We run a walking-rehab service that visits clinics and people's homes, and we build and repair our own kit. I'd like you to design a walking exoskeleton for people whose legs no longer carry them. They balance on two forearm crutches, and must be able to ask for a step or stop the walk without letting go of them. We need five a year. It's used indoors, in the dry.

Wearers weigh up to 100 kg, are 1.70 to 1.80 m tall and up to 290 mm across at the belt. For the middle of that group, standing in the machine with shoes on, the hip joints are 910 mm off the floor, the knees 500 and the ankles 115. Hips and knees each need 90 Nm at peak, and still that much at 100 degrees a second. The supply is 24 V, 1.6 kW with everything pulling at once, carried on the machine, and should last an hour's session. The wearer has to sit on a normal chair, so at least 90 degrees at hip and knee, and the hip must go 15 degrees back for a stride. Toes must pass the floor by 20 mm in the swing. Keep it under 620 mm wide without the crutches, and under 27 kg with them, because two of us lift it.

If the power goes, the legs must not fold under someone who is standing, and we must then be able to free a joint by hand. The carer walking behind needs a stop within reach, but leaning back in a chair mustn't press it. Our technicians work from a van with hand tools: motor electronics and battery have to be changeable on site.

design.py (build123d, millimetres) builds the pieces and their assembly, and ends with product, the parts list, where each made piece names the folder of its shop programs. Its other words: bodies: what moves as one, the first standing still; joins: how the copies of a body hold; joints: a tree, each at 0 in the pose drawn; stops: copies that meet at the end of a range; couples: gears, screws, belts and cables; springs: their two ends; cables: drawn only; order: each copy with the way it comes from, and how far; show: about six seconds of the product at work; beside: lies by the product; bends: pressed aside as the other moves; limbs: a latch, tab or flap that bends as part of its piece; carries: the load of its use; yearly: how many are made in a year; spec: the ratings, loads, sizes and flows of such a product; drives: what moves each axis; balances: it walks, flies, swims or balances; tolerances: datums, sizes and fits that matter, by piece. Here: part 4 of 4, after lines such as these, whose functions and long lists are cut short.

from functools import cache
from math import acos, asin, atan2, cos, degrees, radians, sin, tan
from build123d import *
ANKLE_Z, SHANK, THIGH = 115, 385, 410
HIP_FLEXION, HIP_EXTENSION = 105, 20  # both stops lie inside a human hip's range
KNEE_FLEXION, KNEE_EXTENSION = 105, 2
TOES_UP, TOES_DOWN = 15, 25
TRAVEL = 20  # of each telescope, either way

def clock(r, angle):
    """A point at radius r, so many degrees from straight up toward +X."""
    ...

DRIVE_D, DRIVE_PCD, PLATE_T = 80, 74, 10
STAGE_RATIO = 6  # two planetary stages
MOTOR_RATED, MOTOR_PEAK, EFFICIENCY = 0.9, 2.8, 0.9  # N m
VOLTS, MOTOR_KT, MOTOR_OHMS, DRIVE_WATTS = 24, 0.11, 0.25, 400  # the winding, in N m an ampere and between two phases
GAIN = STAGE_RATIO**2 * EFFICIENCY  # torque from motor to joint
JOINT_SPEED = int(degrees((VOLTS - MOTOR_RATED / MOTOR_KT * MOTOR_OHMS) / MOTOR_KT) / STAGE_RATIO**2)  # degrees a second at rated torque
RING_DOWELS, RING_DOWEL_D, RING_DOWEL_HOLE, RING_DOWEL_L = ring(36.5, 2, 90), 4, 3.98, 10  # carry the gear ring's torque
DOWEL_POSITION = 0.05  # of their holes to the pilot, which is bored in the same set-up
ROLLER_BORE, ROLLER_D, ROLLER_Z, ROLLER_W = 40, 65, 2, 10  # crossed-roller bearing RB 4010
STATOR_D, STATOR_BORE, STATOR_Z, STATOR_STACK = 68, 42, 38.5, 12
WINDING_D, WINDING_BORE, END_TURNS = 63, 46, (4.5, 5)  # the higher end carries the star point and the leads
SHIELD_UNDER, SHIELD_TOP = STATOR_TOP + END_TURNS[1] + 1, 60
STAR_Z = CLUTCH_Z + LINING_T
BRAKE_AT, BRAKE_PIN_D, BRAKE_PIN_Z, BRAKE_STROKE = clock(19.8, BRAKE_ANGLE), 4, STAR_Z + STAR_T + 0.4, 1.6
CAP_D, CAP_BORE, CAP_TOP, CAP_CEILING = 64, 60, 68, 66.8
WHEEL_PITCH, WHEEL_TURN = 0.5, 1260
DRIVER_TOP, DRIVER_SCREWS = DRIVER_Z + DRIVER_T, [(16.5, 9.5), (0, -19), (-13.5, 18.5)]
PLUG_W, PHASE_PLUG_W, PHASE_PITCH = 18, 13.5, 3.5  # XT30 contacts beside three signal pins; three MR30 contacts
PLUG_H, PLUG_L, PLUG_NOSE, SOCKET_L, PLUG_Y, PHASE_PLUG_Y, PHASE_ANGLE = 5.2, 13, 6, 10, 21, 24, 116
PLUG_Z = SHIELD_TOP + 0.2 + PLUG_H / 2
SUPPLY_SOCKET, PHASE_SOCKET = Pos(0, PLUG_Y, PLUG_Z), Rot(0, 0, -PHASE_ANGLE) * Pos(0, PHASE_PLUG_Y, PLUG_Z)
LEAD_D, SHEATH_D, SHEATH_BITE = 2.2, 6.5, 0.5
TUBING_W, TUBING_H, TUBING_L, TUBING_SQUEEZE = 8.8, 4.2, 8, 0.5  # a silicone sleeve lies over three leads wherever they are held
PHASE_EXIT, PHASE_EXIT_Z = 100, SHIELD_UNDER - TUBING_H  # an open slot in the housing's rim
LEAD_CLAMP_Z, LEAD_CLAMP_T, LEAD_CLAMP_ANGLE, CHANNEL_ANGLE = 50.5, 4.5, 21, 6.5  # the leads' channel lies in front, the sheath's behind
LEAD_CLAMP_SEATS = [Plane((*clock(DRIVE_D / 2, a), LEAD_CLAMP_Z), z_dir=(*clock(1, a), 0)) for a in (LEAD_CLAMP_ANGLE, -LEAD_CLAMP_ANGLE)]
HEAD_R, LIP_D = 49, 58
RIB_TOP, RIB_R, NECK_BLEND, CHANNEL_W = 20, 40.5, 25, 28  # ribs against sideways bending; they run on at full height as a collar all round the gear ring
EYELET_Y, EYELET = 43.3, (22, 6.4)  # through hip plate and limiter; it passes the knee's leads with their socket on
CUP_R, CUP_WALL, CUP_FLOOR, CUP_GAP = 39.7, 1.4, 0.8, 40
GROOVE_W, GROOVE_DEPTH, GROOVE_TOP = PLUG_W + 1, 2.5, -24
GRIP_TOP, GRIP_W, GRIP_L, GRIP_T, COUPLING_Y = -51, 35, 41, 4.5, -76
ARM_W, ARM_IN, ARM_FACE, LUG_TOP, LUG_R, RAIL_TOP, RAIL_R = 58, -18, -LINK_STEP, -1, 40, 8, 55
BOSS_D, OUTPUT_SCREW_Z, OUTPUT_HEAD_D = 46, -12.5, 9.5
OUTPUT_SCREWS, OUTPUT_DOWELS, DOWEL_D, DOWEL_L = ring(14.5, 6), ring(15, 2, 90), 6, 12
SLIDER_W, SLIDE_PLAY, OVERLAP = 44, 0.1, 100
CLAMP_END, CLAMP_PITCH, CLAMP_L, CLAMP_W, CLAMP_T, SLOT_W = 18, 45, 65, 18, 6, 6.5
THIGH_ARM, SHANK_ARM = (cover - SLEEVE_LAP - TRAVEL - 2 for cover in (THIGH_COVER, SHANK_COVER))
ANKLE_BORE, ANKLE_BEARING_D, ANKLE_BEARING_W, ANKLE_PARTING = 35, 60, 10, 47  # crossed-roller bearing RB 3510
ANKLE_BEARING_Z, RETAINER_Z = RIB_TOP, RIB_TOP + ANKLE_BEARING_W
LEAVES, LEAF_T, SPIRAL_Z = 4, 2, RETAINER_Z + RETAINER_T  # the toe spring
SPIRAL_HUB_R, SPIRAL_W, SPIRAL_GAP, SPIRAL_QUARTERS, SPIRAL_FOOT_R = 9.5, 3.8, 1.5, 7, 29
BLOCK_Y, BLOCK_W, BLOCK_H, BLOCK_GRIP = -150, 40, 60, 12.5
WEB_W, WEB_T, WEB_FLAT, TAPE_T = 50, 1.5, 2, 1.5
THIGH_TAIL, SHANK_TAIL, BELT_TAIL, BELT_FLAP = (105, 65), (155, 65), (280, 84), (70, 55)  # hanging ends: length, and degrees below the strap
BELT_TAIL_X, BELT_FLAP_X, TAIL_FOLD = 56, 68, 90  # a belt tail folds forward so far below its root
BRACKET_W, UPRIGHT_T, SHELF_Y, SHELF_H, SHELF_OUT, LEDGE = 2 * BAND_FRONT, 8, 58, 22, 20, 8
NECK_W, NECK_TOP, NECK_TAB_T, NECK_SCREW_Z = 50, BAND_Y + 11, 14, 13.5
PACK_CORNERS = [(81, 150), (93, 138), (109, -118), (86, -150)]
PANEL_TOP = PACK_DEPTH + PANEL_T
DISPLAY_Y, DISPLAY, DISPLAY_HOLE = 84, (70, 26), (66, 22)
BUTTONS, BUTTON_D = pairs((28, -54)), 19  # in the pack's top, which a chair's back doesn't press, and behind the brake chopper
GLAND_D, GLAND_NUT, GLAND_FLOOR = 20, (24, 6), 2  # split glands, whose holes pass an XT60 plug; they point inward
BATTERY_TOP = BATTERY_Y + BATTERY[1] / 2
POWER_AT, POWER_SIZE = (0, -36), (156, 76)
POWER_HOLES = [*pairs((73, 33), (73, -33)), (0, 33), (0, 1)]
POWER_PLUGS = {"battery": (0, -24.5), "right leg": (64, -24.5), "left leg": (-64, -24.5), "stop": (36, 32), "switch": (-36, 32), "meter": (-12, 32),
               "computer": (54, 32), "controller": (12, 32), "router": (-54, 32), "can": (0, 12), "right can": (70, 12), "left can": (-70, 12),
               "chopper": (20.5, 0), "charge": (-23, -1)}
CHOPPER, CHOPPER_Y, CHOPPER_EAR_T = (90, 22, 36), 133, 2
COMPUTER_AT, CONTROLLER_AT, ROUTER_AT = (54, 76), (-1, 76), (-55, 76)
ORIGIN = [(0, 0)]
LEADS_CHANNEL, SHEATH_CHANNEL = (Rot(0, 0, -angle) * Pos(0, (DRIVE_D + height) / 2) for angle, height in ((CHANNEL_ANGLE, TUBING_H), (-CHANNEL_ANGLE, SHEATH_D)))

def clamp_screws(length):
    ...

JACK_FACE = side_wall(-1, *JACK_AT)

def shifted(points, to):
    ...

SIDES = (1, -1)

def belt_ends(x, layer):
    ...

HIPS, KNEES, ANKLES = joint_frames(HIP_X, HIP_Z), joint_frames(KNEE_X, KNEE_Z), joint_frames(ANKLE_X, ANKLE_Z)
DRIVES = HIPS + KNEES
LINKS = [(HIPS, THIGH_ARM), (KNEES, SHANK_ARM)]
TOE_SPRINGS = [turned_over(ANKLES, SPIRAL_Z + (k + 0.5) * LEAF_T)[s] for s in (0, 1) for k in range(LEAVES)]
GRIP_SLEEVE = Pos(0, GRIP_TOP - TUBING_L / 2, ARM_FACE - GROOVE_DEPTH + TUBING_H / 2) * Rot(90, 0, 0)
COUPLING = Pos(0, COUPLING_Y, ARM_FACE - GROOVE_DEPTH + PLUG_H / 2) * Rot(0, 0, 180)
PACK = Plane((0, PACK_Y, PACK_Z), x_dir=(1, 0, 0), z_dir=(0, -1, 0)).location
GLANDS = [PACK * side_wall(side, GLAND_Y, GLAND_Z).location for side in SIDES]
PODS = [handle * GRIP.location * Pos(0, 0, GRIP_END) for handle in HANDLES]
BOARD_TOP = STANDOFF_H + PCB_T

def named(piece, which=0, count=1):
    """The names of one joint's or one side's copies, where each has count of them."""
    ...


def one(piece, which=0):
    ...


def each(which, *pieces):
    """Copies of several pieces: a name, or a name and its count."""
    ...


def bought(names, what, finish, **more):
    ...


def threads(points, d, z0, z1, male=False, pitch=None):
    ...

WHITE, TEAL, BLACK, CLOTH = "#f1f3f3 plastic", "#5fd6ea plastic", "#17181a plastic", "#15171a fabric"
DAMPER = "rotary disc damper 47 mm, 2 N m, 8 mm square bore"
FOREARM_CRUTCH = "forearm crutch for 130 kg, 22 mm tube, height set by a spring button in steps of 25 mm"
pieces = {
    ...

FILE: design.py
    **bought("Phase plug", "keyed plug with three 30 A contacts", BLACK, material="PA6", grams=3),
    **bought("Lead sleeve", "silicone sleeve 5 x 1, 8 long", "black rubber", material="silicone", grams=0.2),
    **bought("Damper body", DAMPER, "zinc steel", material="steel", grams=46),
    **bought("Damper rotor", DAMPER, BLACK, material="PA6-GF30", grams=4),
    **bought("Belt buckle", "side-release buckle for 50 mm webbing", "#7f8b96 plastic", material="acetal (POM)", grams=25),
    **bought("Leg buckle", "side-release buckle for 50 mm webbing", BLACK, material="acetal (POM)", grams=25),
    **bought("Strap slide", "three-bar slide for 50 mm webbing", BLACK, material="acetal (POM)", grams=5),
    **bought("Loop tape", "sew-on loop tape, 50 mm", CLOTH, material="fabric", grams=2),
    **bought("Hook tape", "sew-on hook tape, 50 mm", CLOTH, material="fabric", grams=2),
    **bought("Brake chopper", "shunt regulator with its resistor, switches in at 30.5 V, 400 W peak, 500 J a stop", "aluminium", material="aluminium", grams=130),
    **bought("Battery", "lithium-ion battery pack 7S3P 24 V 7.8 Ah, 70 A peak, with protection board, fuse and thermistor", "#2456a8 plastic", material="PVC", grams=1100),
    **bought("Computer", "single-board computer 85 x 56, 5 V 6 W, with 2.4 GHz radio and heat sink", "#1d6b3c plastic", material="FR4", grams=55),
    **bought("Controller", "STM32 controller board with CAN and Ethernet, 5 V 1 W", "#1f3f8f plastic", material="FR4", grams=35),
    **bought("Router", "Wi-Fi router board with two Ethernet ports, 5 V 2 W", "#1d6b3c plastic", material="FR4", grams=35),
    **bought("Display", "snap-in panel meter for battery volts and charge, 24 V 0.3 W", "#1c4e72 plastic", material="ABS", grams=22),
    **bought("Panel button", "latching push button switch 19 mm, 24 V 5 A", "#0c8a68 plastic", material="PC", grams=18, threads=threads(ORIGIN, BUTTON_D, 0, -18, True, 1)),
    **bought("Button nut", "panel nut M19x1", "nickel", material="brass", grams=3, threads=threads(ORIGIN, BUTTON_D, 0, 3, False, 1)),
    **bought("Cable gland", "split cable gland M20x1.5 for a 6.5 mm cable with its plugs on", BLACK, material="PA6", grams=12, threads=threads(ORIGIN, GLAND_D, 0, -8, True, 1.5)),
    **bought("Gland nut", "lock nut M20x1.5 for a cable gland", BLACK, material="PA6", grams=2, threads=threads(ORIGIN, GLAND_D, 0, GLAND_NUT[1], False, 1.5)),
    **bought("Crutch handle", FOREARM_CRUTCH, "#2b3038 plastic", material="PA6-GF30", grams=260),
    **bought("Crutch tube", FOREARM_CRUTCH, "black paint", material="aluminium", grams=195),
    **bought("Crutch leg", FOREARM_CRUTCH, "black paint", material="aluminium", grams=73),
    **bought("Crutch pin", FOREARM_CRUTCH, "steel", material="steel", grams=5),
    **bought("Crutch tip", FOREARM_CRUTCH, "black rubber", material="rubber", grams=60),
    **bought("Reflector", FOREARM_CRUTCH, "#f03a3a plastic", material="acrylic", grams=1),
    **bought("Crutch button", "self-adhesive wireless push button 2.4 GHz, 38 mm, its coin cell under a twist-off top", WHITE, material="ABS", grams=14),
}

LEGS = ("right", "left")
DRIVE_NAMES = [f"{leg} {joint}" for joint in ("hip", "knee") for leg in LEGS]
UPPER = ["pelvis", "pelvis", *[f"{leg} inner thigh" for leg in LEGS]]
LOWER = [f"{leg} {link}" for link in ("thigh", "shank") for leg in LEGS]
INNER = [f"{leg} inner {link}" for link in ("thigh", "shank") for leg in LEGS]
ARMS, SLIDERS = ([one(f"{link} {part}", s) for link in ("Thigh", "Shank") for s in (0, 1)] for part in ("arm", "slider"))
LIMITERS = named("Hip limiter", 0, 2) + named("Knee limiter", 0, 2)
# For each drive the halves of its drum, their screws and the cap.
DRUMS = [(each(j % 2, f"{joint} drum A", f"{joint} drum B"), named("Drum screw", j, 4), named("Drum cap", j)) for j, joint in enumerate(("Hip", "Hip", "Knee", "Knee"))]
CRUTCH, CRUTCH_BUTTON = ("Crutch tube", "Crutch leg", "Crutch tip", "Crutch handle", "Crutch pin", "Reflector"), ("Button holder", "Crutch button")
LIMITER_SCREWS = [named("Collar screw", s, 4) for s in (0, 1)] + [named("Collar screw", 8 + s) + named("Limiter screw", s, 2) for s in (0, 1)]
PLATES = named("Hip plate", 0, 2) + SLIDERS[:2]


def tails(j):
    return named("Thigh tail", j) if j < 2 else named("Shank tail", j - 2, 2)


def straps(j):
    return each(j, "Thigh front strap", "Thigh strap") if j < 2 else named("Shank strap", j - 2, 2)


def rotor_bearings(j, race):
    return each(j, f"Rotor bearing {race}", f"Rear bearing {race}")


def linings(j):
    return [one("Clutch lining", j + 4 * k) for k in (0, 1)]


def raised(leg):
    """The foot must be off the floor before the toes can go down or the leg is made longer."""
    return {f"{leg} hip": 45, f"{leg} knee": 45}


FOOT_STRAPS = ("Toe strap", "Toe flap", "Instep strap", "Instep flap")
FOOT_PLATES, FOOT_BRACKETS = ["Right foot plate-1", "Left foot plate-1"], ["Foot bracket-1", "Left foot bracket-1"]
bodies = {name: [] for name in ("pelvis", *LOWER, *INNER)}
joins, joints, stops, couples, drives, springs = [], [], [], [], [], []

for j, name in enumerate(DRIVE_NAMES):
    s, link = j % 2, ("Thigh", "Shank")[j // 2]
    cuff = one(f"{link} cuff", s)
    bodies[UPPER[j]] += [*each(j, "Motor housing", "Stator", "Wave spring", "End shield", "Lead sleeve", "Phase plug", ("Shield screw", 4), "Driver board", ("Driver screw", 3),
                               "Driver cap", ("Cap screw", 3), "Gear ring", "Joint bearing outer", ("Stack screw", 8), "Brake solenoid", "Encoder cell", "Thermal pad", "Drive plug"),
                         *each(j, ("Ring dowel", 2), "Key pin", "Lead clamp", ("Lead clamp screw", 2)), one("Lead sleeve", 4 + j), *rotor_bearings(j, "outer"), LIMITERS[j], *LIMITER_SCREWS[j], *sum(DRUMS[j], [])]
    bodies[f"{name} brake"] = each(j, "Brake pin", "Pin screw")
    bodies[f"{name} release"] = named("Release wheel", j)
    bodies[f"{name} rotor"] = [*each(j, "Rotor shaft", "Rotor hub", "Rotor magnets", "Encoder magnet", "Sun pinion", "Pressure ring", "Disc spring", "Circlip"), *linings(j), *rotor_bearings(j, "inner")]
    bodies[f"{name} clutch"] = named("Brake star", j)
    bodies[f"{name} first stage"] = named("First carrier", j)
    bodies[LOWER[j]] += [ARMS[j], *each(j, "Output carrier", "Joint bearing inner", ("Output dowel", 2), ("Output screw", 6), "Clamp plate", ("Clamp screw", 2)),
                         *each(j, ("Cover screw", 6), ("Cuff screw", 4), "Leg buckle"), *each(s, f"{link} cover A", f"{link} cover B", f"{link} liner"), cuff, *straps(j), *tails(j)]
    bodies[INNER[j]] += [SLIDERS[j], one(f"{link} sleeve", s), *named("Sleeve screw", j, 2)]
    joins += [[*each(j, "Stator", "Motor housing"), "glue"], [*each(j, "Lead sleeve", "Motor housing"), "glue"], [*each(j, "Rotor magnets", "Rotor hub"), "glue"],
              *[[part, one("Rotor shaft", j), "glue"] for part in each(j, "Encoder magnet", "Sun pinion")], [*each(j, "Circlip", "Rotor hub"), "snap"],
              *[[part, one("Rotor shaft", j), "press"] for part in (one("Rotor hub", j), *rotor_bearings(j, "inner"))], *[[dowel, ARMS[j], "press"] for dowel in named("Output dowel", j, 2)],
              *[[dowel, PLATES[j], "press"] for dowel in each(j, ("Ring dowel", 2), "Key pin")],
              *[[*each(j, part, "Driver board"), how] for part, how in (("Encoder cell", "snap"), ("Thermal pad", "glue"), ("Drive plug", "press"), ("Phase plug", "press"))],
              *[[cap, half, "snap"] for cap in DRUMS[j][2] for half in DRUMS[j][0]],
              [one(f"{link} liner", s), cuff, "glue"],  # hook-and-loop, so that the cuff's screws can be reached
              *[[strap, cuff, "tie"] for strap in straps(j)],  # looped through the slot and round the wing's edge
              *[[strap, one("Leg buckle", j), "tie"] for strap in straps(j)],  # round the bar of a ladder lock, which sets the girth
              *[[tail, strap, "sew"] for tail, strap in zip(tails(j), straps(j))]]
    at, axis = DRIVES[j].position, [1 if j < 2 else -1, 0, 0]
    travel = [-HIP_EXTENSION, HIP_FLEXION] if j < 2 else [-KNEE_EXTENSION, KNEE_FLEXION]
    length = f"{LOWER[j]} length"
    joints += [{"name": name, "type": "hinge", "on": UPPER[j], "moves": LOWER[j], "at": at, "axis": axis, "range": travel},
               *[{"name": f"{name} {part}", "type": "hinge", "on": UPPER[j], "moves": f"{name} {part}", "at": (DRIVES[j] * Pos(0, 0, z)).position, "axis": axis}
                 for part, z in (("rotor", STATOR_Z), ("first stage", 13))],
               {"name": f"{name} brake", "type": "slide", "on": UPPER[j], "moves": f"{name} brake", "at": (DRIVES[j] * Pos(*BRAKE_AT, SHIELD_TOP)).position, "axis": [-SIDES[s], 0, 0],
                "range": [0, BRAKE_STROKE], "holds_by": each(j, "Brake solenoid", "Brake pin")},
               {"name": f"{name} clutch", "type": "hinge", "on": f"{name} rotor", "moves": f"{name} clutch", "at": (DRIVES[j] * Pos(0, 0, STAR_Z)).position, "axis": axis,
                "holds_by": [linings(j)[1], one("Brake star", j)]},
               {"name": f"{name} release", "type": "screw", "on": UPPER[j], "moves": f"{name} release", "at": (DRIVES[j] * Pos(0, 0, CAP_TOP)).position, "axis": [SIDES[s], 0, 0],
                "pitch": WHEEL_PITCH, "range": [0, WHEEL_TURN], "holds_by": each(j, "Release wheel", "Driver cap")},
               {"name": length, "type": "slide", "on": LOWER[j], "moves": INNER[j], "at": (DRIVES[j] * Pos(*clamp_screws(LINKS[j // 2][1])[1], ARM_FACE)).position, "axis": [0, 0, -1],
                "range": [-TRAVEL, TRAVEL], "holds_by": [ARMS[j], SLIDERS[j]], "after": raised(LEGS[s])}]  # slides once its two clamp screws (12 N m) are slackened
    stops += [{"joint": name, "at": end, "between": [ARMS[j], LIMITERS[j]]} for end in travel]
    stops += [{"joint": length, "at": end, "between": [bolt, SLIDERS[j]]} for end, bolt in zip((-TRAVEL, TRAVEL), named("Clamp screw", j, 2))]
    stops += [{"joint": f"{name} release", "at": end, "between": each(j, "Release wheel", part)} for end, part in ((0, "Driver cap"), (WHEEL_TURN, "Pin screw"))]
    couples += [{"follows": f"{name} first stage", "drive": name, "ratio": STAGE_RATIO, "between": each(j, "First carrier", "Output carrier"), "unit": True},
                {"follows": f"{name} rotor", "drive": f"{name} first stage", "ratio": STAGE_RATIO, "between": each(j, "Sun pinion", "First carrier"), "unit": True}]
    drives.append({"joint": name, "by": each(j, "Stator", "Rotor magnets"), "rated": int(MOTOR_RATED * GAIN), "peak": int(MOTOR_PEAK * GAIN), "speed": JOINT_SPEED, "brake": True})
for s, leg in enumerate(LEGS):
    bodies[LOWER[s]] += [*each(s, "Lead grip", ("Grip screw", 2), "Thigh socket", "Strap slide"), one("Drive plug", 4 + s), one("Lead sleeve", 8 + s)]
    bodies[INNER[2 + s]] += each(s, "Ankle pivot", ("Pivot screw", 4), "Ankle bearing inner", "Damper rotor")
    bodies[f"{leg} foot"] = [*each(s, "Ankle bearing outer", "Bearing retainer", ("Retainer screw", 3), "Damper body", ("Damper screw", 2), "Ankle cover", ("Ankle cover screw", 2), ("Foot screw", 2)),
                             *each(s, ("Toe spring", LEAVES), ("Toe spring screw", 3), "Sole", "Footbed", ("Footbed screw", 6), *FOOT_STRAPS, ("Loop tape", 2), ("Hook tape", 2), "Heel strap"), FOOT_PLATES[s], FOOT_BRACKETS[s]]
    joints.append({"name": f"{leg} ankle", "type": "hinge", "on": INNER[2 + s], "moves": f"{leg} foot", "at": (ANKLES[s] * Pos(0, 0, ANKLE_BEARING_Z + ANKLE_BEARING_W / 2)).position,
                   "axis": [1, 0, 0], "range": [-TOES_DOWN, TOES_UP], "after": raised(leg)})
    stops += [{"joint": f"{leg} ankle", "at": end, "between": [FOOT_BRACKETS[s], SLIDERS[2 + s]]} for end in (-TOES_DOWN, TOES_UP)]
    springs += [{"copy": leaf, "from": [INNER[2 + s], (place * Pos(SPIRAL_HUB_R - 1, 0)).position], "to": [f"{leg} foot", (place * Pos(SPIRAL_FOOT_R + 1.5, 0)).position]}
                for leaf, place in zip(named("Toe spring", s, LEAVES), TOE_SPRINGS[s * LEAVES:])]
    joins += [[one("Drive plug", 4 + s), one("Thigh socket", s), "press"], [one("Sole", s), FOOT_PLATES[s], "glue"], [*each(s, "Heel strap", "Footbed"), "glue"],
              *[[tape, one(f"{part} {half}", s), "sew"] for kind, half in (("Loop", "strap"), ("Hook", "flap")) for tape, part in zip(named(f"{kind} tape", s, 2), ("Toe", "Instep"))],
              *[[one("Waist belt", s), part, "tie"] for part in (one("Belt anchor", s), "Belt buckle-1")],  # round the anchor's bar, and round that of a ladder lock
              *[[*each(s, *pair), "sew"] for pair in (("Belt tail", "Waist belt"), ("Belt flap", "Belt tail"))],
              *[[*each(s, *pair), "press"] for pair in (("Crutch tip", "Crutch leg"), ("Crutch pin", "Crutch leg"), ("Crutch tube", "Crutch handle"))],
              [*each(s, "Crutch pin", "Crutch tube"), "snap"], [*each(s, "Reflector", "Crutch handle"), "glue"],
              [*each(s, "Button holder", "Crutch handle"), "glue"],  # in place of the grip's end cap
              [*each(s, "Crutch button", "Button holder"), "glue"]]
joins += [["Waist pad-1", "Waist shell-1", "glue"],  # hook-and-loop, over the shell's screws
          ["Back pad-1", "Spine-1", "glue"], *[[pad, "Tray-1", "glue"] for pad in named("Battery pad", 0, 2)], ["Display-1", "Pack panel-1", "snap"],
          *[[part, "Tray-1", "press"] for part in each(0, ("Small standoff", 12), ("Power standoff", len(POWER_HOLES)), ("Clinch nut", 4))],  # self-clinching
          *[[part, f"Pack {host}-1", "press"] for host in ("shell", "panel") for part in named(f"{host.title()} insert", 0, 4)]]  # knurled and melted in


# ---------------------------------------------------------------- order of assembly
def put(names, way=None, travel=60):
    return {"put": [names] if isinstance(names, str) else names, **({"from": list(way), "travel": travel} if way else {})}


def threaded(names):
    return [{"put": [name], "in_place": "threaded"} for name in names]


def group(name, *steps):
    return {"group": name, "steps": list(steps)}


def way_of(place):
    """The direction of a place's Z."""
    return Plane(place).z_dir


UP, DOWN, FRONT, BACK = (0, 0, 1), (0, 0, -1), (0, 1, 0), (0, -1, 0)
OUT, IN = ([(way * side, 0, 0) for side in SIDES * 2] for way in (1, -1))


def drive_steps(j):
    """A motor with its driver and gears."""
    front, rear = zip(rotor_bearings(j, "inner"), rotor_bearings(j, "outer"))
    clutch = [linings(j)[0], one("Brake star", j), linings(j)[1], *each(j, "Pressure ring", "Disc spring", "Circlip")]
    return [group(f"rotor {j}", put(one("Rotor shaft", j)), put(one("Rotor hub", j), OUT[j], 30), put(one("Rotor magnets", j), IN[j], 30), put(one("Encoder magnet", j), OUT[j], 10),
                  put(list(front), IN[j], 20), put(list(rear), OUT[j], 20), *[put(part, OUT[j], 15) for part in clutch]),
            group(f"drive {j}", put(one("Motor housing", j)), put(one("Stator", j), OUT[j], 30), put(one("Lead sleeve", j), OUT[j], 15), put(f"@rotor {j}", OUT[j], 40),
                  *[put(each(j, part), OUT[j], 25) for part in ("Wave spring", "End shield", ("Shield screw", 4))], put(each(j, "Brake solenoid", "Brake pin"), OUT[j], 25),
                  *[put(each(j, part), OUT[j], 25) for part in ("Driver board", ("Driver screw", 3), "Encoder cell", "Thermal pad", "Driver cap", ("Cap screw", 3), "Release wheel", "Pin screw")],
                  put(one("Phase plug", j), Plane(DRIVES[j] * PHASE_SOCKET).y_dir, 25), put(each(j, "Gear ring", "Sun pinion", "First carrier", "Output carrier"), IN[j], 30))]


def lead_steps(j):
    """The harness comes with its plugs on; this one goes in through the cap's notch."""
    return [put(one("Drive plug", j), UP, 25), put(one("Lead sleeve", 4 + j), UP, 10), put(one("Lead clamp", j), UP, 20),
            *[put(name, way_of(DRIVES[j] * seat.location), 15) for name, seat in zip(named("Lead clamp screw", j, 2), LEAD_CLAMP_SEATS)]]


def mount_steps(j):
    """Limiter, bearing and drive onto a fixed plate."""
    return [put(each(j, ("Ring dowel", 2), "Key pin"), OUT[j], 20), put(LIMITERS[j], IN[j], 20), put(LIMITER_SCREWS[j], OUT[j], 25),
            put(each(j, "Joint bearing inner", "Joint bearing outer"), OUT[j], 25),
            put(f"@drive {j}", OUT[j], 40), put(named("Stack screw", j, 8), IN[j], 45), *lead_steps(j)]


def arm_steps(j):
    return [group(f"arm {j}", put(ARMS[j]), put(named("Output dowel", j, 2), OUT[j], 20)), put(f"@arm {j}", IN[j], 30), put(named("Output screw", j, 6), IN[j], 30)]


def coupling_steps(s):
    """The leads from the hip and those from the knee meet on the open thigh arm."""
    return [put(one("Lead sleeve", 8 + s), OUT[s], 30), put(one("Thigh socket", s), OUT[s], 30), {"put": named("Drive plug", 4 + s), "path": [[0, 0, -10], [30 * SIDES[s], 0, 0]]},
            put(one("Lead grip", s), OUT[s], 30), put(named("Grip screw", s, 2), OUT[s], 30)]


def clamp_steps(j, unit):
    return [put(unit, OUT[j], 40), put(one("Clamp plate", j), OUT[j], 20), put(named("Clamp screw", j, 2), OUT[j], 35)]


def cover_steps(j):
    s, link = j % 2, ("Thigh", "Shank")[j // 2]
    ways = {"A": (0, SIDES[s], 0), "B": (0, -SIDES[s], 0)}
    halves, screws, cap = DRUMS[j]
    return [*[put(one(f"{link} cover {half}", s), way, 70) for half, way in ways.items()], put(named("Cover screw", j, 6), IN[j], 20),
            *[put(part, OUT[j], 80) for part in (*halves, screws, *cap)]]


def cuff_steps(j):
    s, link = j % 2, ("Thigh", "Shank")[j // 2]
    return [put(one(f"{link} cuff", s), IN[j], 12), put(named("Cuff screw", j, 4), IN[j], 100), put(one(f"{link} liner", s), IN[j], 20)]


# The knee's leads are pushed through the eyelet, socket first, and wound into their cup before the thigh arm goes on; cables have no steps here
order = [step for j in range(4) for step in drive_steps(j)]
order += [put("Cross member-1"), put(named("Pelvis arm", 0, 2), FRONT, 30), put(named("Cross screw", 0, 6), BACK, 30)]
for s in (0, 1):
    knee, out, inward = 2 + s, OUT[s], IN[s]
    order += [*[put(each(s, part), out, 50) for part in ("Hip bracket", ("Bracket screw", 2), "Hip spacer", "Hip plate", ("Neck screw", 2), "Hip bolt")],
              *mount_steps(s), put(one("Lead cup", s), inward, 20), *arm_steps(s),
              group(f"knee {s}", put(SLIDERS[s]), *mount_steps(knee), put(one("Thigh sleeve", s), UP, 230), put(named("Sleeve screw", s, 2), inward, 25)),
              *clamp_steps(s, f"@knee {s}"), *coupling_steps(s), *arm_steps(knee),
              group(f"foot {s}", put(FOOT_PLATES[s]), put(FOOT_BRACKETS[s], UP, 20), put(named("Foot screw", s, 2), DOWN, 30), put(one("Sole", s), DOWN, 20), put(one("Footbed", s), UP, 20),
                    *threaded(each(s, *FOOT_STRAPS, "Heel strap", ("Loop tape", 2), ("Hook tape", 2))), put(named("Footbed screw", s, 6), UP, 20),
                    put(each(s, "Ankle bearing inner", "Ankle bearing outer"), out, 30), put(one("Bearing retainer", s), out, 25), put(named("Retainer screw", s, 3), out, 25), put(one("Ankle pivot", s), out, 40)),
              group(f"ankle {s}", put(SLIDERS[knee]), put(f"@foot {s}", out, 20), put(named("Pivot screw", s, 4), inward, 30),
                    *[put(leaf, out, 25) for leaf in named("Toe spring", s, LEAVES)], put(named("Toe spring screw", s, 3), out, 25),
                    put(each(s, "Damper body", "Damper rotor"), out, 25), put(named("Damper screw", s, 2), out, 25),
                    put(one("Ankle cover", s), out, 50), put(named("Ankle cover screw", s, 2), out, 20), put(one("Shank sleeve", s), UP, 330), put(named("Sleeve screw", knee, 2), inward, 25)),
              *clamp_steps(knee, f"@ankle {s}")]
order += [step for steps in (cover_steps, cuff_steps) for j in range(4) for step in steps(j)]
order += [put("Waist shell-1", UP, 80), put(named("Waist screw", 0, 2), FRONT, 25), put("Waist pad-1", FRONT, 20)]
for s in (0, 1):
    order += [put(one("Waist screw", 2 + s), IN[s], 25), put(one("Belt anchor", s), IN[s], 20), put(named("Belt screw", s, 2), IN[s], 25)]
order += [put("Belt buckle-1", FRONT, 20), *[put(one("Leg buckle", j), UP, 10) for j in range(4)], put(named("Strap slide", 0, 2), UP, 10),
          *threaded(each(0, ("Waist belt", 2), ("Thigh front strap", 2), ("Thigh strap", 2), ("Shank strap", 4), ("Belt tail", 2), ("Belt flap", 2), ("Thigh tail", 2), ("Shank tail", 4)))]
order += [group("panel", put("Pack panel-1"), put(named("Panel insert", 0, 4), FRONT, 15), put("Display-1", BACK, 30)),
          group("lid", put("Pack shell-1"), put(named("Shell insert", 0, 4), FRONT, 20), put("@panel", BACK, 40), put(named("Panel screw", 0, 4), FRONT, 20),
                put(named("Panel button", 0, 2), UP, 45), put(named("Button nut", 0, 2), DOWN, 40),
                *[put(one(part, s), way_of(GLANDS[s]) * way, 20) for s in (0, 1) for part, way in (("Cable gland", -1), ("Gland nut", 1))],
                put("Charging socket-1", way_of(GLANDS[1]), 25), put("Socket nut-1", -way_of(GLANDS[1]), 20)),
          group("backpack", put("Tray-1"), put(each(0, ("Small standoff", 12), ("Power standoff", len(POWER_HOLES)), ("Clinch nut", 4)), FRONT, 20),
                put("Spine-1", FRONT, 20), put(named("Tray screw", 0, 4), BACK, 20),
                put("Back pad-1", FRONT, 20), *[put(each(0, part), BACK, 85) for part in (("Battery pad", 2), "Battery", "Battery clamp", ("Battery screw", 2), "Brake chopper", ("Chopper screw", 2))],
                put(each(0, "Power board", "Computer", "Controller", "Router"), BACK, 30), put(each(0, ("Board screw", 12), ("Power board screw", len(POWER_HOLES))), BACK, 30),
                put("@lid", BACK, 100), put(named("Shell screw", 0, 4), FRONT, 20)),
          put("@backpack", BACK, 60), put(named("Spine screw", 0, 6), BACK, 30)]
for s in (0, 1):
    order += [group(f"crutch {s}", put(each(s, *CRUTCH)), *[put(part, way_of(PODS[s]), 40) for part in each(s, *CRUTCH_BUTTON)]),
              put(f"@crutch {s}", OUT[s], 100)]


# ---------------------------------------------------------------- wiring
# Rails: battery 24 V, 70 A peak, to the power board's XT60 plug. Right and left leg, 24 V, 34 A peak each: a 30 A blade fuse, a relay
# and an XT60 plug each. Logic 24 V, 1 A: a 3 A blade fuse and the left panel button, then the panel meter and two converters of 5 V, 2 A,
# one for the computer and one for controller and router. Each kind of small plug on the board is of another family, so that none can be swapped.
# Each motor takes 8.2 A at rated torque and 25.5 A at peak from the 30 A driver under its cap, by three leads of 2 mm2 in ETFE and a keyed plug. The driver draws
# no more than 17 A (400 W) from the rail: peak torque is there to 130 degrees a second. Its encoder is a chip on that board, and a coin cell
# keeps it counting the rotor's turns while the rail is off, so that the joint's angle is known at switch-on. There are no fans.
# Each leg cable (two cores of 2 mm2 in ETFE, a CAN pair and the enable line) ends in the hip driver's plug; finely stranded leads branch there
# to a socket in the thigh, and a plugged extension runs on to the knee driver, which ends the bus with 120 ohms.
# Both relay coils hang on the right panel button, which is the stop, and behind it on a self-holding transistor switch. Each leg's enable line
# comes off the coils through a diode and 4k7, so that no short in a leg can hold the relays in. The computers stay on at a stop.
# The switch is off at switch-on and after every stop. An edge on the controller's ARM line sets it, once both crutch buttons are pressed together,
# and it holds only while the control loop toggles the BEAT line; SENSE reads it back. It drops 0.1 s after the beat ends: when the controller
# hangs, the computer or a driver falls silent, a joint strays 5 degrees from its path, or the wearer holds the left crutch button.
# A driver holds its brake solenoid only while rail and enable line are live. At a stop, a blown fuse or a flat battery it opens its bridge, the
# sprung pin catches the star, and the clutch halts the leg (5 J at 130 degrees a second within 6 degrees) and holds it. The motor unloads the pin
# before it is pulled again. Past 80 degrees of flexion a hip's driver only brakes and extends: it is the seat that folds the wearer.
# The brake chopper hangs on the battery rail behind a 15 A fuse, and burns what a full battery can't take when the wearer sits down.
# The charging socket reaches the battery through a diode and the 3 A fuse. CAN pair and enable line are drawn as one lead
# The crutch buttons reach the computer by radio; computer and controller are patched to the router.
def cable(d, colour, *runs):
    """A cable through runs of (body, frame, points)."""
    spots = [(body, (frame * Pos(*point)).position) for body, frame, points in runs for point in points]
    ways = [(spots[min(k + 1, len(spots) - 1)][1] - spots[max(k - 1, 0)][1]).normalized() for k in range(len(spots))]
    return {"d": d, "finish": f"{colour} rubber", "through": [[body, [round(v, 2) for v in at], [round(v, 3) for v in way]] for (body, at), way in zip(spots, ways)]}


def plug(name, pin=0, up=0):
    """A pin of a plug on the power board; those of the heavy plugs lie one above the other."""
    x, y = shifted([POWER_PLUGS[name]], POWER_AT)[0]
    return (x, y + pin, BOARD_TOP + up) if name in ("battery", "right leg", "left leg", "chopper", "charge") else (x + pin, y, BOARD_TOP + up)


def from_plug(d, colour, name, pin, *points):
    return cable(d, colour, ("pelvis", PACK, [plug(name, pin), plug(name, pin, 16), *points]))


def to_driver(side, x):
    """A lead's way through the sleeve under the clamp, over the end shield and into its plug; x runs forward."""
    x, y, _ = (LEADS_CHANNEL * Pos(x, 0)).position
    way = [(y, LEAD_CLAMP_Z - TUBING_L / 2), (y, LEAD_CLAMP_Z + TUBING_L / 2), (y - 0.1, 57.5), (y - 1.6, 61), (PLUG_END + 2, PLUG_Z), (PLUG_END, PLUG_Z)]
    return [(side * x, *at) for at in way]


def to_clamp(side):
    """The leg cable's way down through the drum's inlet and under the clamp."""
    x, y, _ = SHEATH_CHANNEL.position
    bend = shifted([clock(SHEATH_BEND, a) for a in range(180, 271, 30)], (y + SHEATH_BEND, LEAD_CLAMP_Z - TUBING_L / 2))
    return [(side * x, *at) for at in ((80, bend[0][1] + 1), *bend, (y, LEAD_CLAMP_Z + TUBING_L / 2 + 0.5))]


def phase_lead(k):
    """Out of the housing's slot, and in a half loop back into its plug; the middle one lies a little further out."""
    z = PHASE_EXIT_Z + TUBING_H / 2

    def at(share, r):
        angle, pitch, height = (a + (b - a) * share for a, b in ((PHASE_EXIT, PHASE_ANGLE), (LEAD_PITCH, PHASE_PITCH), (z, PLUG_Z)))
        return tuple(Vector(k * pitch, r, height).rotate(Axis.Z, -angle))

    loop = [at((1 - cos(radians(a))) / 2, DRIVE_D / 2 + (6.8 if k else 8.2) * sin(radians(a))) for a in range(0, 181, 30)]
    return [at(0, WINDING_D / 2), *loop, at(1, PHASE_PLUG_Y + PLUG_L)]


def hank(x, z, wide):
    """A loop of spare lead above the boards, so that the lid can be laid beside the tray with its plugs still in."""
    return [(x, 20, z), (x, 76, z), (x + wide / 2, 88, z + 3), (x + wide, 76, z + 6), (x + wide, 40, z + 6)]


LEADS = ((-1, "red"), (0, "white"), (1, "black"))  # plus, the CAN pair, minus
PLUG_END, SHEATH_BEND, RED_FROM = PLUG_Y + PLUG_L, 20, (2, 0)  # a glued red heat-shrink sleeve covers the sheath's end, from this point of each side's way
LOOPS = [[(124, -184, 1232), (166, -135, 1150), (203, -70, 1062), (229, -22, 1016)],
         [(-126, -184, 1232), (-150, -150, 1165), (-152, -122, 1095), (-186, -82, 1050), (-224, -32, 1038), (-236, -8, 1015)]]
XT60_PIN, XT30_PIN, SHEATH_END = 3.6, 2.5, -32
TO_GLAND = [(66, -48, 44), (80, -14, 54), (64, 16, 64), (80, 50, 60), (66, 80, 62), (40, 92, 48)]  # slack for the lid
# The leads to the knee lie in their cup as a spiral of 1.5 turns, like a clock's spring, which closes as the hip flexes. There they are never
# bent tighter than round the output boss, 11 diameters, and they are gripped at both ends; radius, and angle toward the back.
SPIRAL_OUT = CUP_R - CUP_WALL - LEAD_D / 2 - 0.2
LEAD_SPIRAL = [(SPIRAL_OUT + 2, 14), *[(SPIRAL_OUT - a / 83, 28 + a) for a in range(0, 337, 24)], *[(33 - a / 18, 364 + a) for a in range(24, 145, 24)]]
LEAD_PITCH, GROOVE_Z, LANE_X = LEAD_D + 0.05, ARM_FACE - GROOVE_DEPTH + LEAD_D / 2, (CLAMP_W + CHANNEL_W) / 4
CUP_MID, EYELET_BEND = (ARM_FACE - CUP_FLOOR) / 2 + 0.2, 9
cables = []
for s, (leg, side) in enumerate(zip(LEGS, SIDES)):
    hip, knee, inlet = HIPS[s], KNEES[s], to_clamp(side)
    cables += [cable(SHEATH_D, "black", ("pelvis", GLANDS[s], [(0, 0, SHEATH_END), (0, 0, -12), (0, 0, -1), (0, 0, 6)]), ("pelvis", Pos(), LOOPS[s]), ("pelvis", hip, inlet[:RED_FROM[s] + 1])),
               cable(SHEATH_D, "red", ("pelvis", hip, inlet[RED_FROM[s]:]))]
    for k, colour in LEADS:
        x, bunch, (end_x, end_y, end_z) = LEAD_PITCH * k, clock(1.35, 120 * k), inlet[-1]
        branch, layer, sleeve_z, coupling_z = to_driver(side, x), CUP_MID - x, GRIP_SLEEVE.position.Z, COUPLING.position.Z
        down = shifted([clock(EYELET_BEND + x, a) for a in (90, 135, 180)], (LEADS_CHANNEL.position.X - EYELET_BEND, CUP_MID + EYELET_BEND))
        spiral = [(*clock(r, -side * a), layer) for r, a in LEAD_SPIRAL]
        source = (f"{leg} leg", -XT60_PIN * k) if k else (f"{leg} can", 0)
        cables += [cable(LEAD_D, colour, ("pelvis", PACK, [plug(*source), plug(*source, 20), *[(side * x0, y0, z0 + x) for x0, y0, z0 in TO_GLAND[k == 0:]]]),
                         ("pelvis", GLANDS[s], [(*bunch, SHEATH_END - 8), (*bunch, SHEATH_END)])),
                   cable(LEAD_D, colour, ("pelvis", hip, [(end_x + 0.7 * x, end_y, end_z), (end_x + 0.9 * x, end_y - 0.6, 58), (end_x + x, end_y - 2.8, 61),
                                                          (end_x + x, PLUG_END + 2, PLUG_Z), (end_x + x, PLUG_END, PLUG_Z)])),
                   cable(LEAD_D, colour, ("pelvis", hip, [*branch[::-1], (branch[0][0], EYELET_Y - 1, RIB_TOP),
                                                          *[(side * along, EYELET_Y - inward, z) for (along, z), inward in zip(down, (1, 1.3, 2.6))], *spiral[:14]]),
                         (LOWER[s], hip, [*spiral[14:], (-side * (4 + x), -26, (layer + ARM_FACE + 1) / 2), (-side * (1 + x), -33, GROOVE_Z + 0.4), (-side * x, GRIP_TOP + 9, GROOVE_Z),
                                          (-side * x, GRIP_TOP, sleeve_z), (-side * x, GRIP_TOP - TUBING_L, sleeve_z), (-side * x, COUPLING_Y + SOCKET_L, coupling_z)])),
                   cable(LEAD_D, colour, (LOWER[s], hip, [(x, COUPLING_Y - PLUG_L, coupling_z), (x, GRIP_TOP - GRIP_L - 2, coupling_z), (x - 13, -106, 2), (x + 13, -124, 8), (x - 8, -142, 10),
                                                          (x + 5, -160, 8), *[(LANE_X, y, 5.6 + x) for y in (-178, -195, -240)]]),  # slack for the telescope
                         (INNER[s], knee, [(LANE_X, 130, 13.6 + x), (side * x, 85, 14), (side * x, 56, 15.5), (side * (x + 1), 46, 19), (side * (x + 3), 42.4, 29), *branch]))]
for j, frame in enumerate(DRIVES):
    cables += [cable(LEAD_D, "red", (UPPER[j], frame, phase_lead(k))) for k in (-1, 0, 1)]
    for dx, colour in ((0, "red"), (-2, "black")):
        cables.append(cable(1, colour, (UPPER[j], frame, [(BRAKE_AT[0] + x + dx, BRAKE_AT[1] + y + dx / 2, DRIVER_TOP + up) for x, y, up in ((4.8, -6.4, 2.4), (7.5, -9, 2.2), (9.5, -11, 0))])))
for way, colour in ((1, "red"), (-1, "black")):
    cables += [from_plug(4, colour, "battery", XT60_PIN * way, (4 * way, -66 + 2 * way, 46 + 2 * way), (4 * way, BATTERY_TOP, 56)),
               from_plug(LEAD_D, colour, "chopper", XT30_PIN * way, (22 + 2.5 * way, -10, 36), (24 + 2.5 * way, 60, 34), (24 + 2.5 * way, 108, 26), (24 + 2.5 * way, CHOPPER_Y - CHOPPER[1] / 2, 24)),
               from_plug(1.6, colour, "meter", way, *hank(-14 + way, 44 + way, 24), (way, 28, 58 + way), (-10, 42, 64 + way), (3 * way, DISPLAY_Y - 8, 68), (3 * way, DISPLAY_Y, PANEL_TOP - 17)),
               *[from_plug(1.6, colour, name, 1.25 * way, *hank(x + way, 40 + way, x * 0.875), (x * 1.4, 28, 48 + 2 * way), (x + 3 * way, 46, 49), (x + 3 * way, 84, 50),
                           (x + 3 * way, 108, -y), (x + 3 * way, PACK_CORNERS[0][1] - 32, -y))
                 for name, (x, y) in zip(("stop", "switch"), BUTTONS)],
               *[from_plug(1.6, colour, name, 1.25 * way, (POWER_PLUGS[name][0] + 1.25 * way, 30, 42), (x + 1.25 * way, y - 12, 34), (x + 1.25 * way, y, BOARD_TOP + h))
                 for name, (x, y, h) in (("computer", (COMPUTER_AT[0] + 24.5, 105, 8.5)), ("controller", (CONTROLLER_AT[0], 110, 8)), ("router", (ROUTER_AT[0], 111, 6)))],
               cable(1.6, colour, ("pelvis", PACK * JACK_FACE.location, [(1.5 * way, 0, -13), (1.5 * way, 0, -19)]),
                     ("pelvis", PACK, [(-66, 34, 54 + way), (-60, 66, 56 + way), (-40, 70, 58 + way), (-22, 44, 56 + way), (-18 + way, -18, 46), plug("charge", -XT30_PIN * way, 18), plug("charge", -XT30_PIN * way)]))]
cables += [from_plug(LEAD_D, "white", "can", 0, (4, 0, 36), (CONTROLLER_AT[0] + 10, 22, 26), (CONTROLLER_AT[0] + 10, 35, 16)),
           *[cable(3, "blue", ("pelvis", PACK, [(start, 32.5, 18), (start - 4, dip + 4, 19), ((start + end) / 2, dip, 20), (end + 4, dip + 4, 19), (end, 32.5, 18)]))
             for start, end, dip in ((COMPUTER_AT[0] - 18, ROUTER_AT[0] - 10, 10), (CONTROLLER_AT[0] - 12, ROUTER_AT[0] + 10, 17))]]


def step(right, left, seconds=0.4):
    """Hip, knee and ankle angles of both legs; the belt's tails ride up on the thighs."""
    joints = ("hip", "knee", "ankle", "belt tail")
    return {"move": {f"{leg} {joint}": angle for leg, angles in zip(LEGS, (right, left)) for joint, angle in zip(joints, (*angles, max(angles[0], 0)))}, "seconds": seconds}


# The knee folds before the leg swings, so that a foot that hangs as low as its spring lets it comes forward 25 mm or more above the floor.
DROOP = -11
STAND, PEEL, LOAD, ROLL, PUSH = (0, 0, 0), (18, 33, 14), (10, 4, -6), (-8, 2, 10), (-16, 10, 14)
FOLD, LIFT, REACH, STRIKE = (-6, 54, DROOP), (37, 74, DROOP), (40, 34, DROOP), (22, 4, DROOP)
STRIDE = [(FOLD, LOAD), (LIFT, STAND), (REACH, ROLL), (STRIKE, PUSH)]
WALK = [(PEEL, STAND), *STRIDE[1:], *[pose[::-1] for pose in STRIDE], *STRIDE, *[pose[::-1] for pose in STRIDE[:2]], (STAND, PEEL), (STAND, STAND)]


def dowelled(datums, holes, z):
    """A piece that takes a drive. Its datums are the bearing's shoulder, the pilot, and the flank that lines it up with its link."""
    return {"general": "ISO 2768-mK", "datums": datums, "features": [{"at": [round(x, 2), round(y, 2), z], "size": "H7", "position": DOWEL_POSITION, "ra": 0.8} for x, y in holes]}


SEAT_DATUMS = [[0, -(LIP_D + ROLLER_D) / 4, ROLLER_Z], [0, -ROLLER_D / 2, PLATE_T / 2]]
ARM_DATUMS = [[0, (ROLLER_BORE + BOSS_D) / 4, ROLLER_Z], [0, (ROLLER_BORE + 0.03) / 2, ROLLER_Z / 2], [SLIDER_W / 2, BLOCK_Y, 0]]
tolerances = {**{name: dowelled([*SEAT_DATUMS, [(width - SLIDE_PLAY) / 2, y, PLATE_T / 2]], RING_DOWELS, PLATE_T / 2)
                 for name, width, y in (("Hip plate", NECK_W, SHELF_Y + SHELF_H / 2), ("Thigh slider", SLIDER_W, THIGH - THIGH_ARM))},
              **{name: dowelled(ARM_DATUMS, OUTPUT_DOWELS, -DOWEL_D / 2) for name in ("Thigh arm", "Shank arm")}}

product = {
    "name": "Lower-limb walking exoskeleton",
    "yearly": 5,
    "pieces": pieces,
    "bodies": bodies,
    "joins": joins,
    "joints": joints,
    "stops": stops,
    "couples": couples,
    "drives": drives,
    "springs": springs,
    "balances": True,  # it walks; the wearer keeps the balance with the crutches
    "beside": [name for s in (0, 1) for name in each(s, *CRUTCH, *CRUTCH_BUTTON)],  # in the wearer's hands
    "bends": [each(s, *pair) for s in (0, 1) for pair in (("Belt tail", "Leg buckle"), ("Belt flap", "Thigh cuff"), ("Waist belt", "Thigh cuff"))],  # a raised thigh pushes the ends aside, and a seated one lifts the belt's lower edge
    "limbs": [{"name": f"{leg} belt tail", "of": one("Belt tail", s), "box": [[-WEB_W, -2 * BELT_TAIL[0], -WEB_T], [2 * WEB_W, -TAIL_FOLD, WEB_T]],
               "at": (belt_ends(BELT_TAIL_X, 1)[s] * Pos(0, -TAIL_FOLD)).position, "axis": [1, 0, 0], "range": [0, 40]} for s, leg in enumerate(LEGS)],
    "cables": cables,
    "order": order,
    "tolerances": tolerances,
    "carries": [{"on": ["Cross member-1"], "newtons": 1000}],
    "show": [step(*pose) for pose in WALK],
    "spec": {"grams": 21300,
             "volts": VOLTS, "watts": 4 * DRIVE_WATTS,  # all four drives at their peak
             "loads": [{"joint": name, "newton_metres": 90} for name in DRIVE_NAMES]},
}
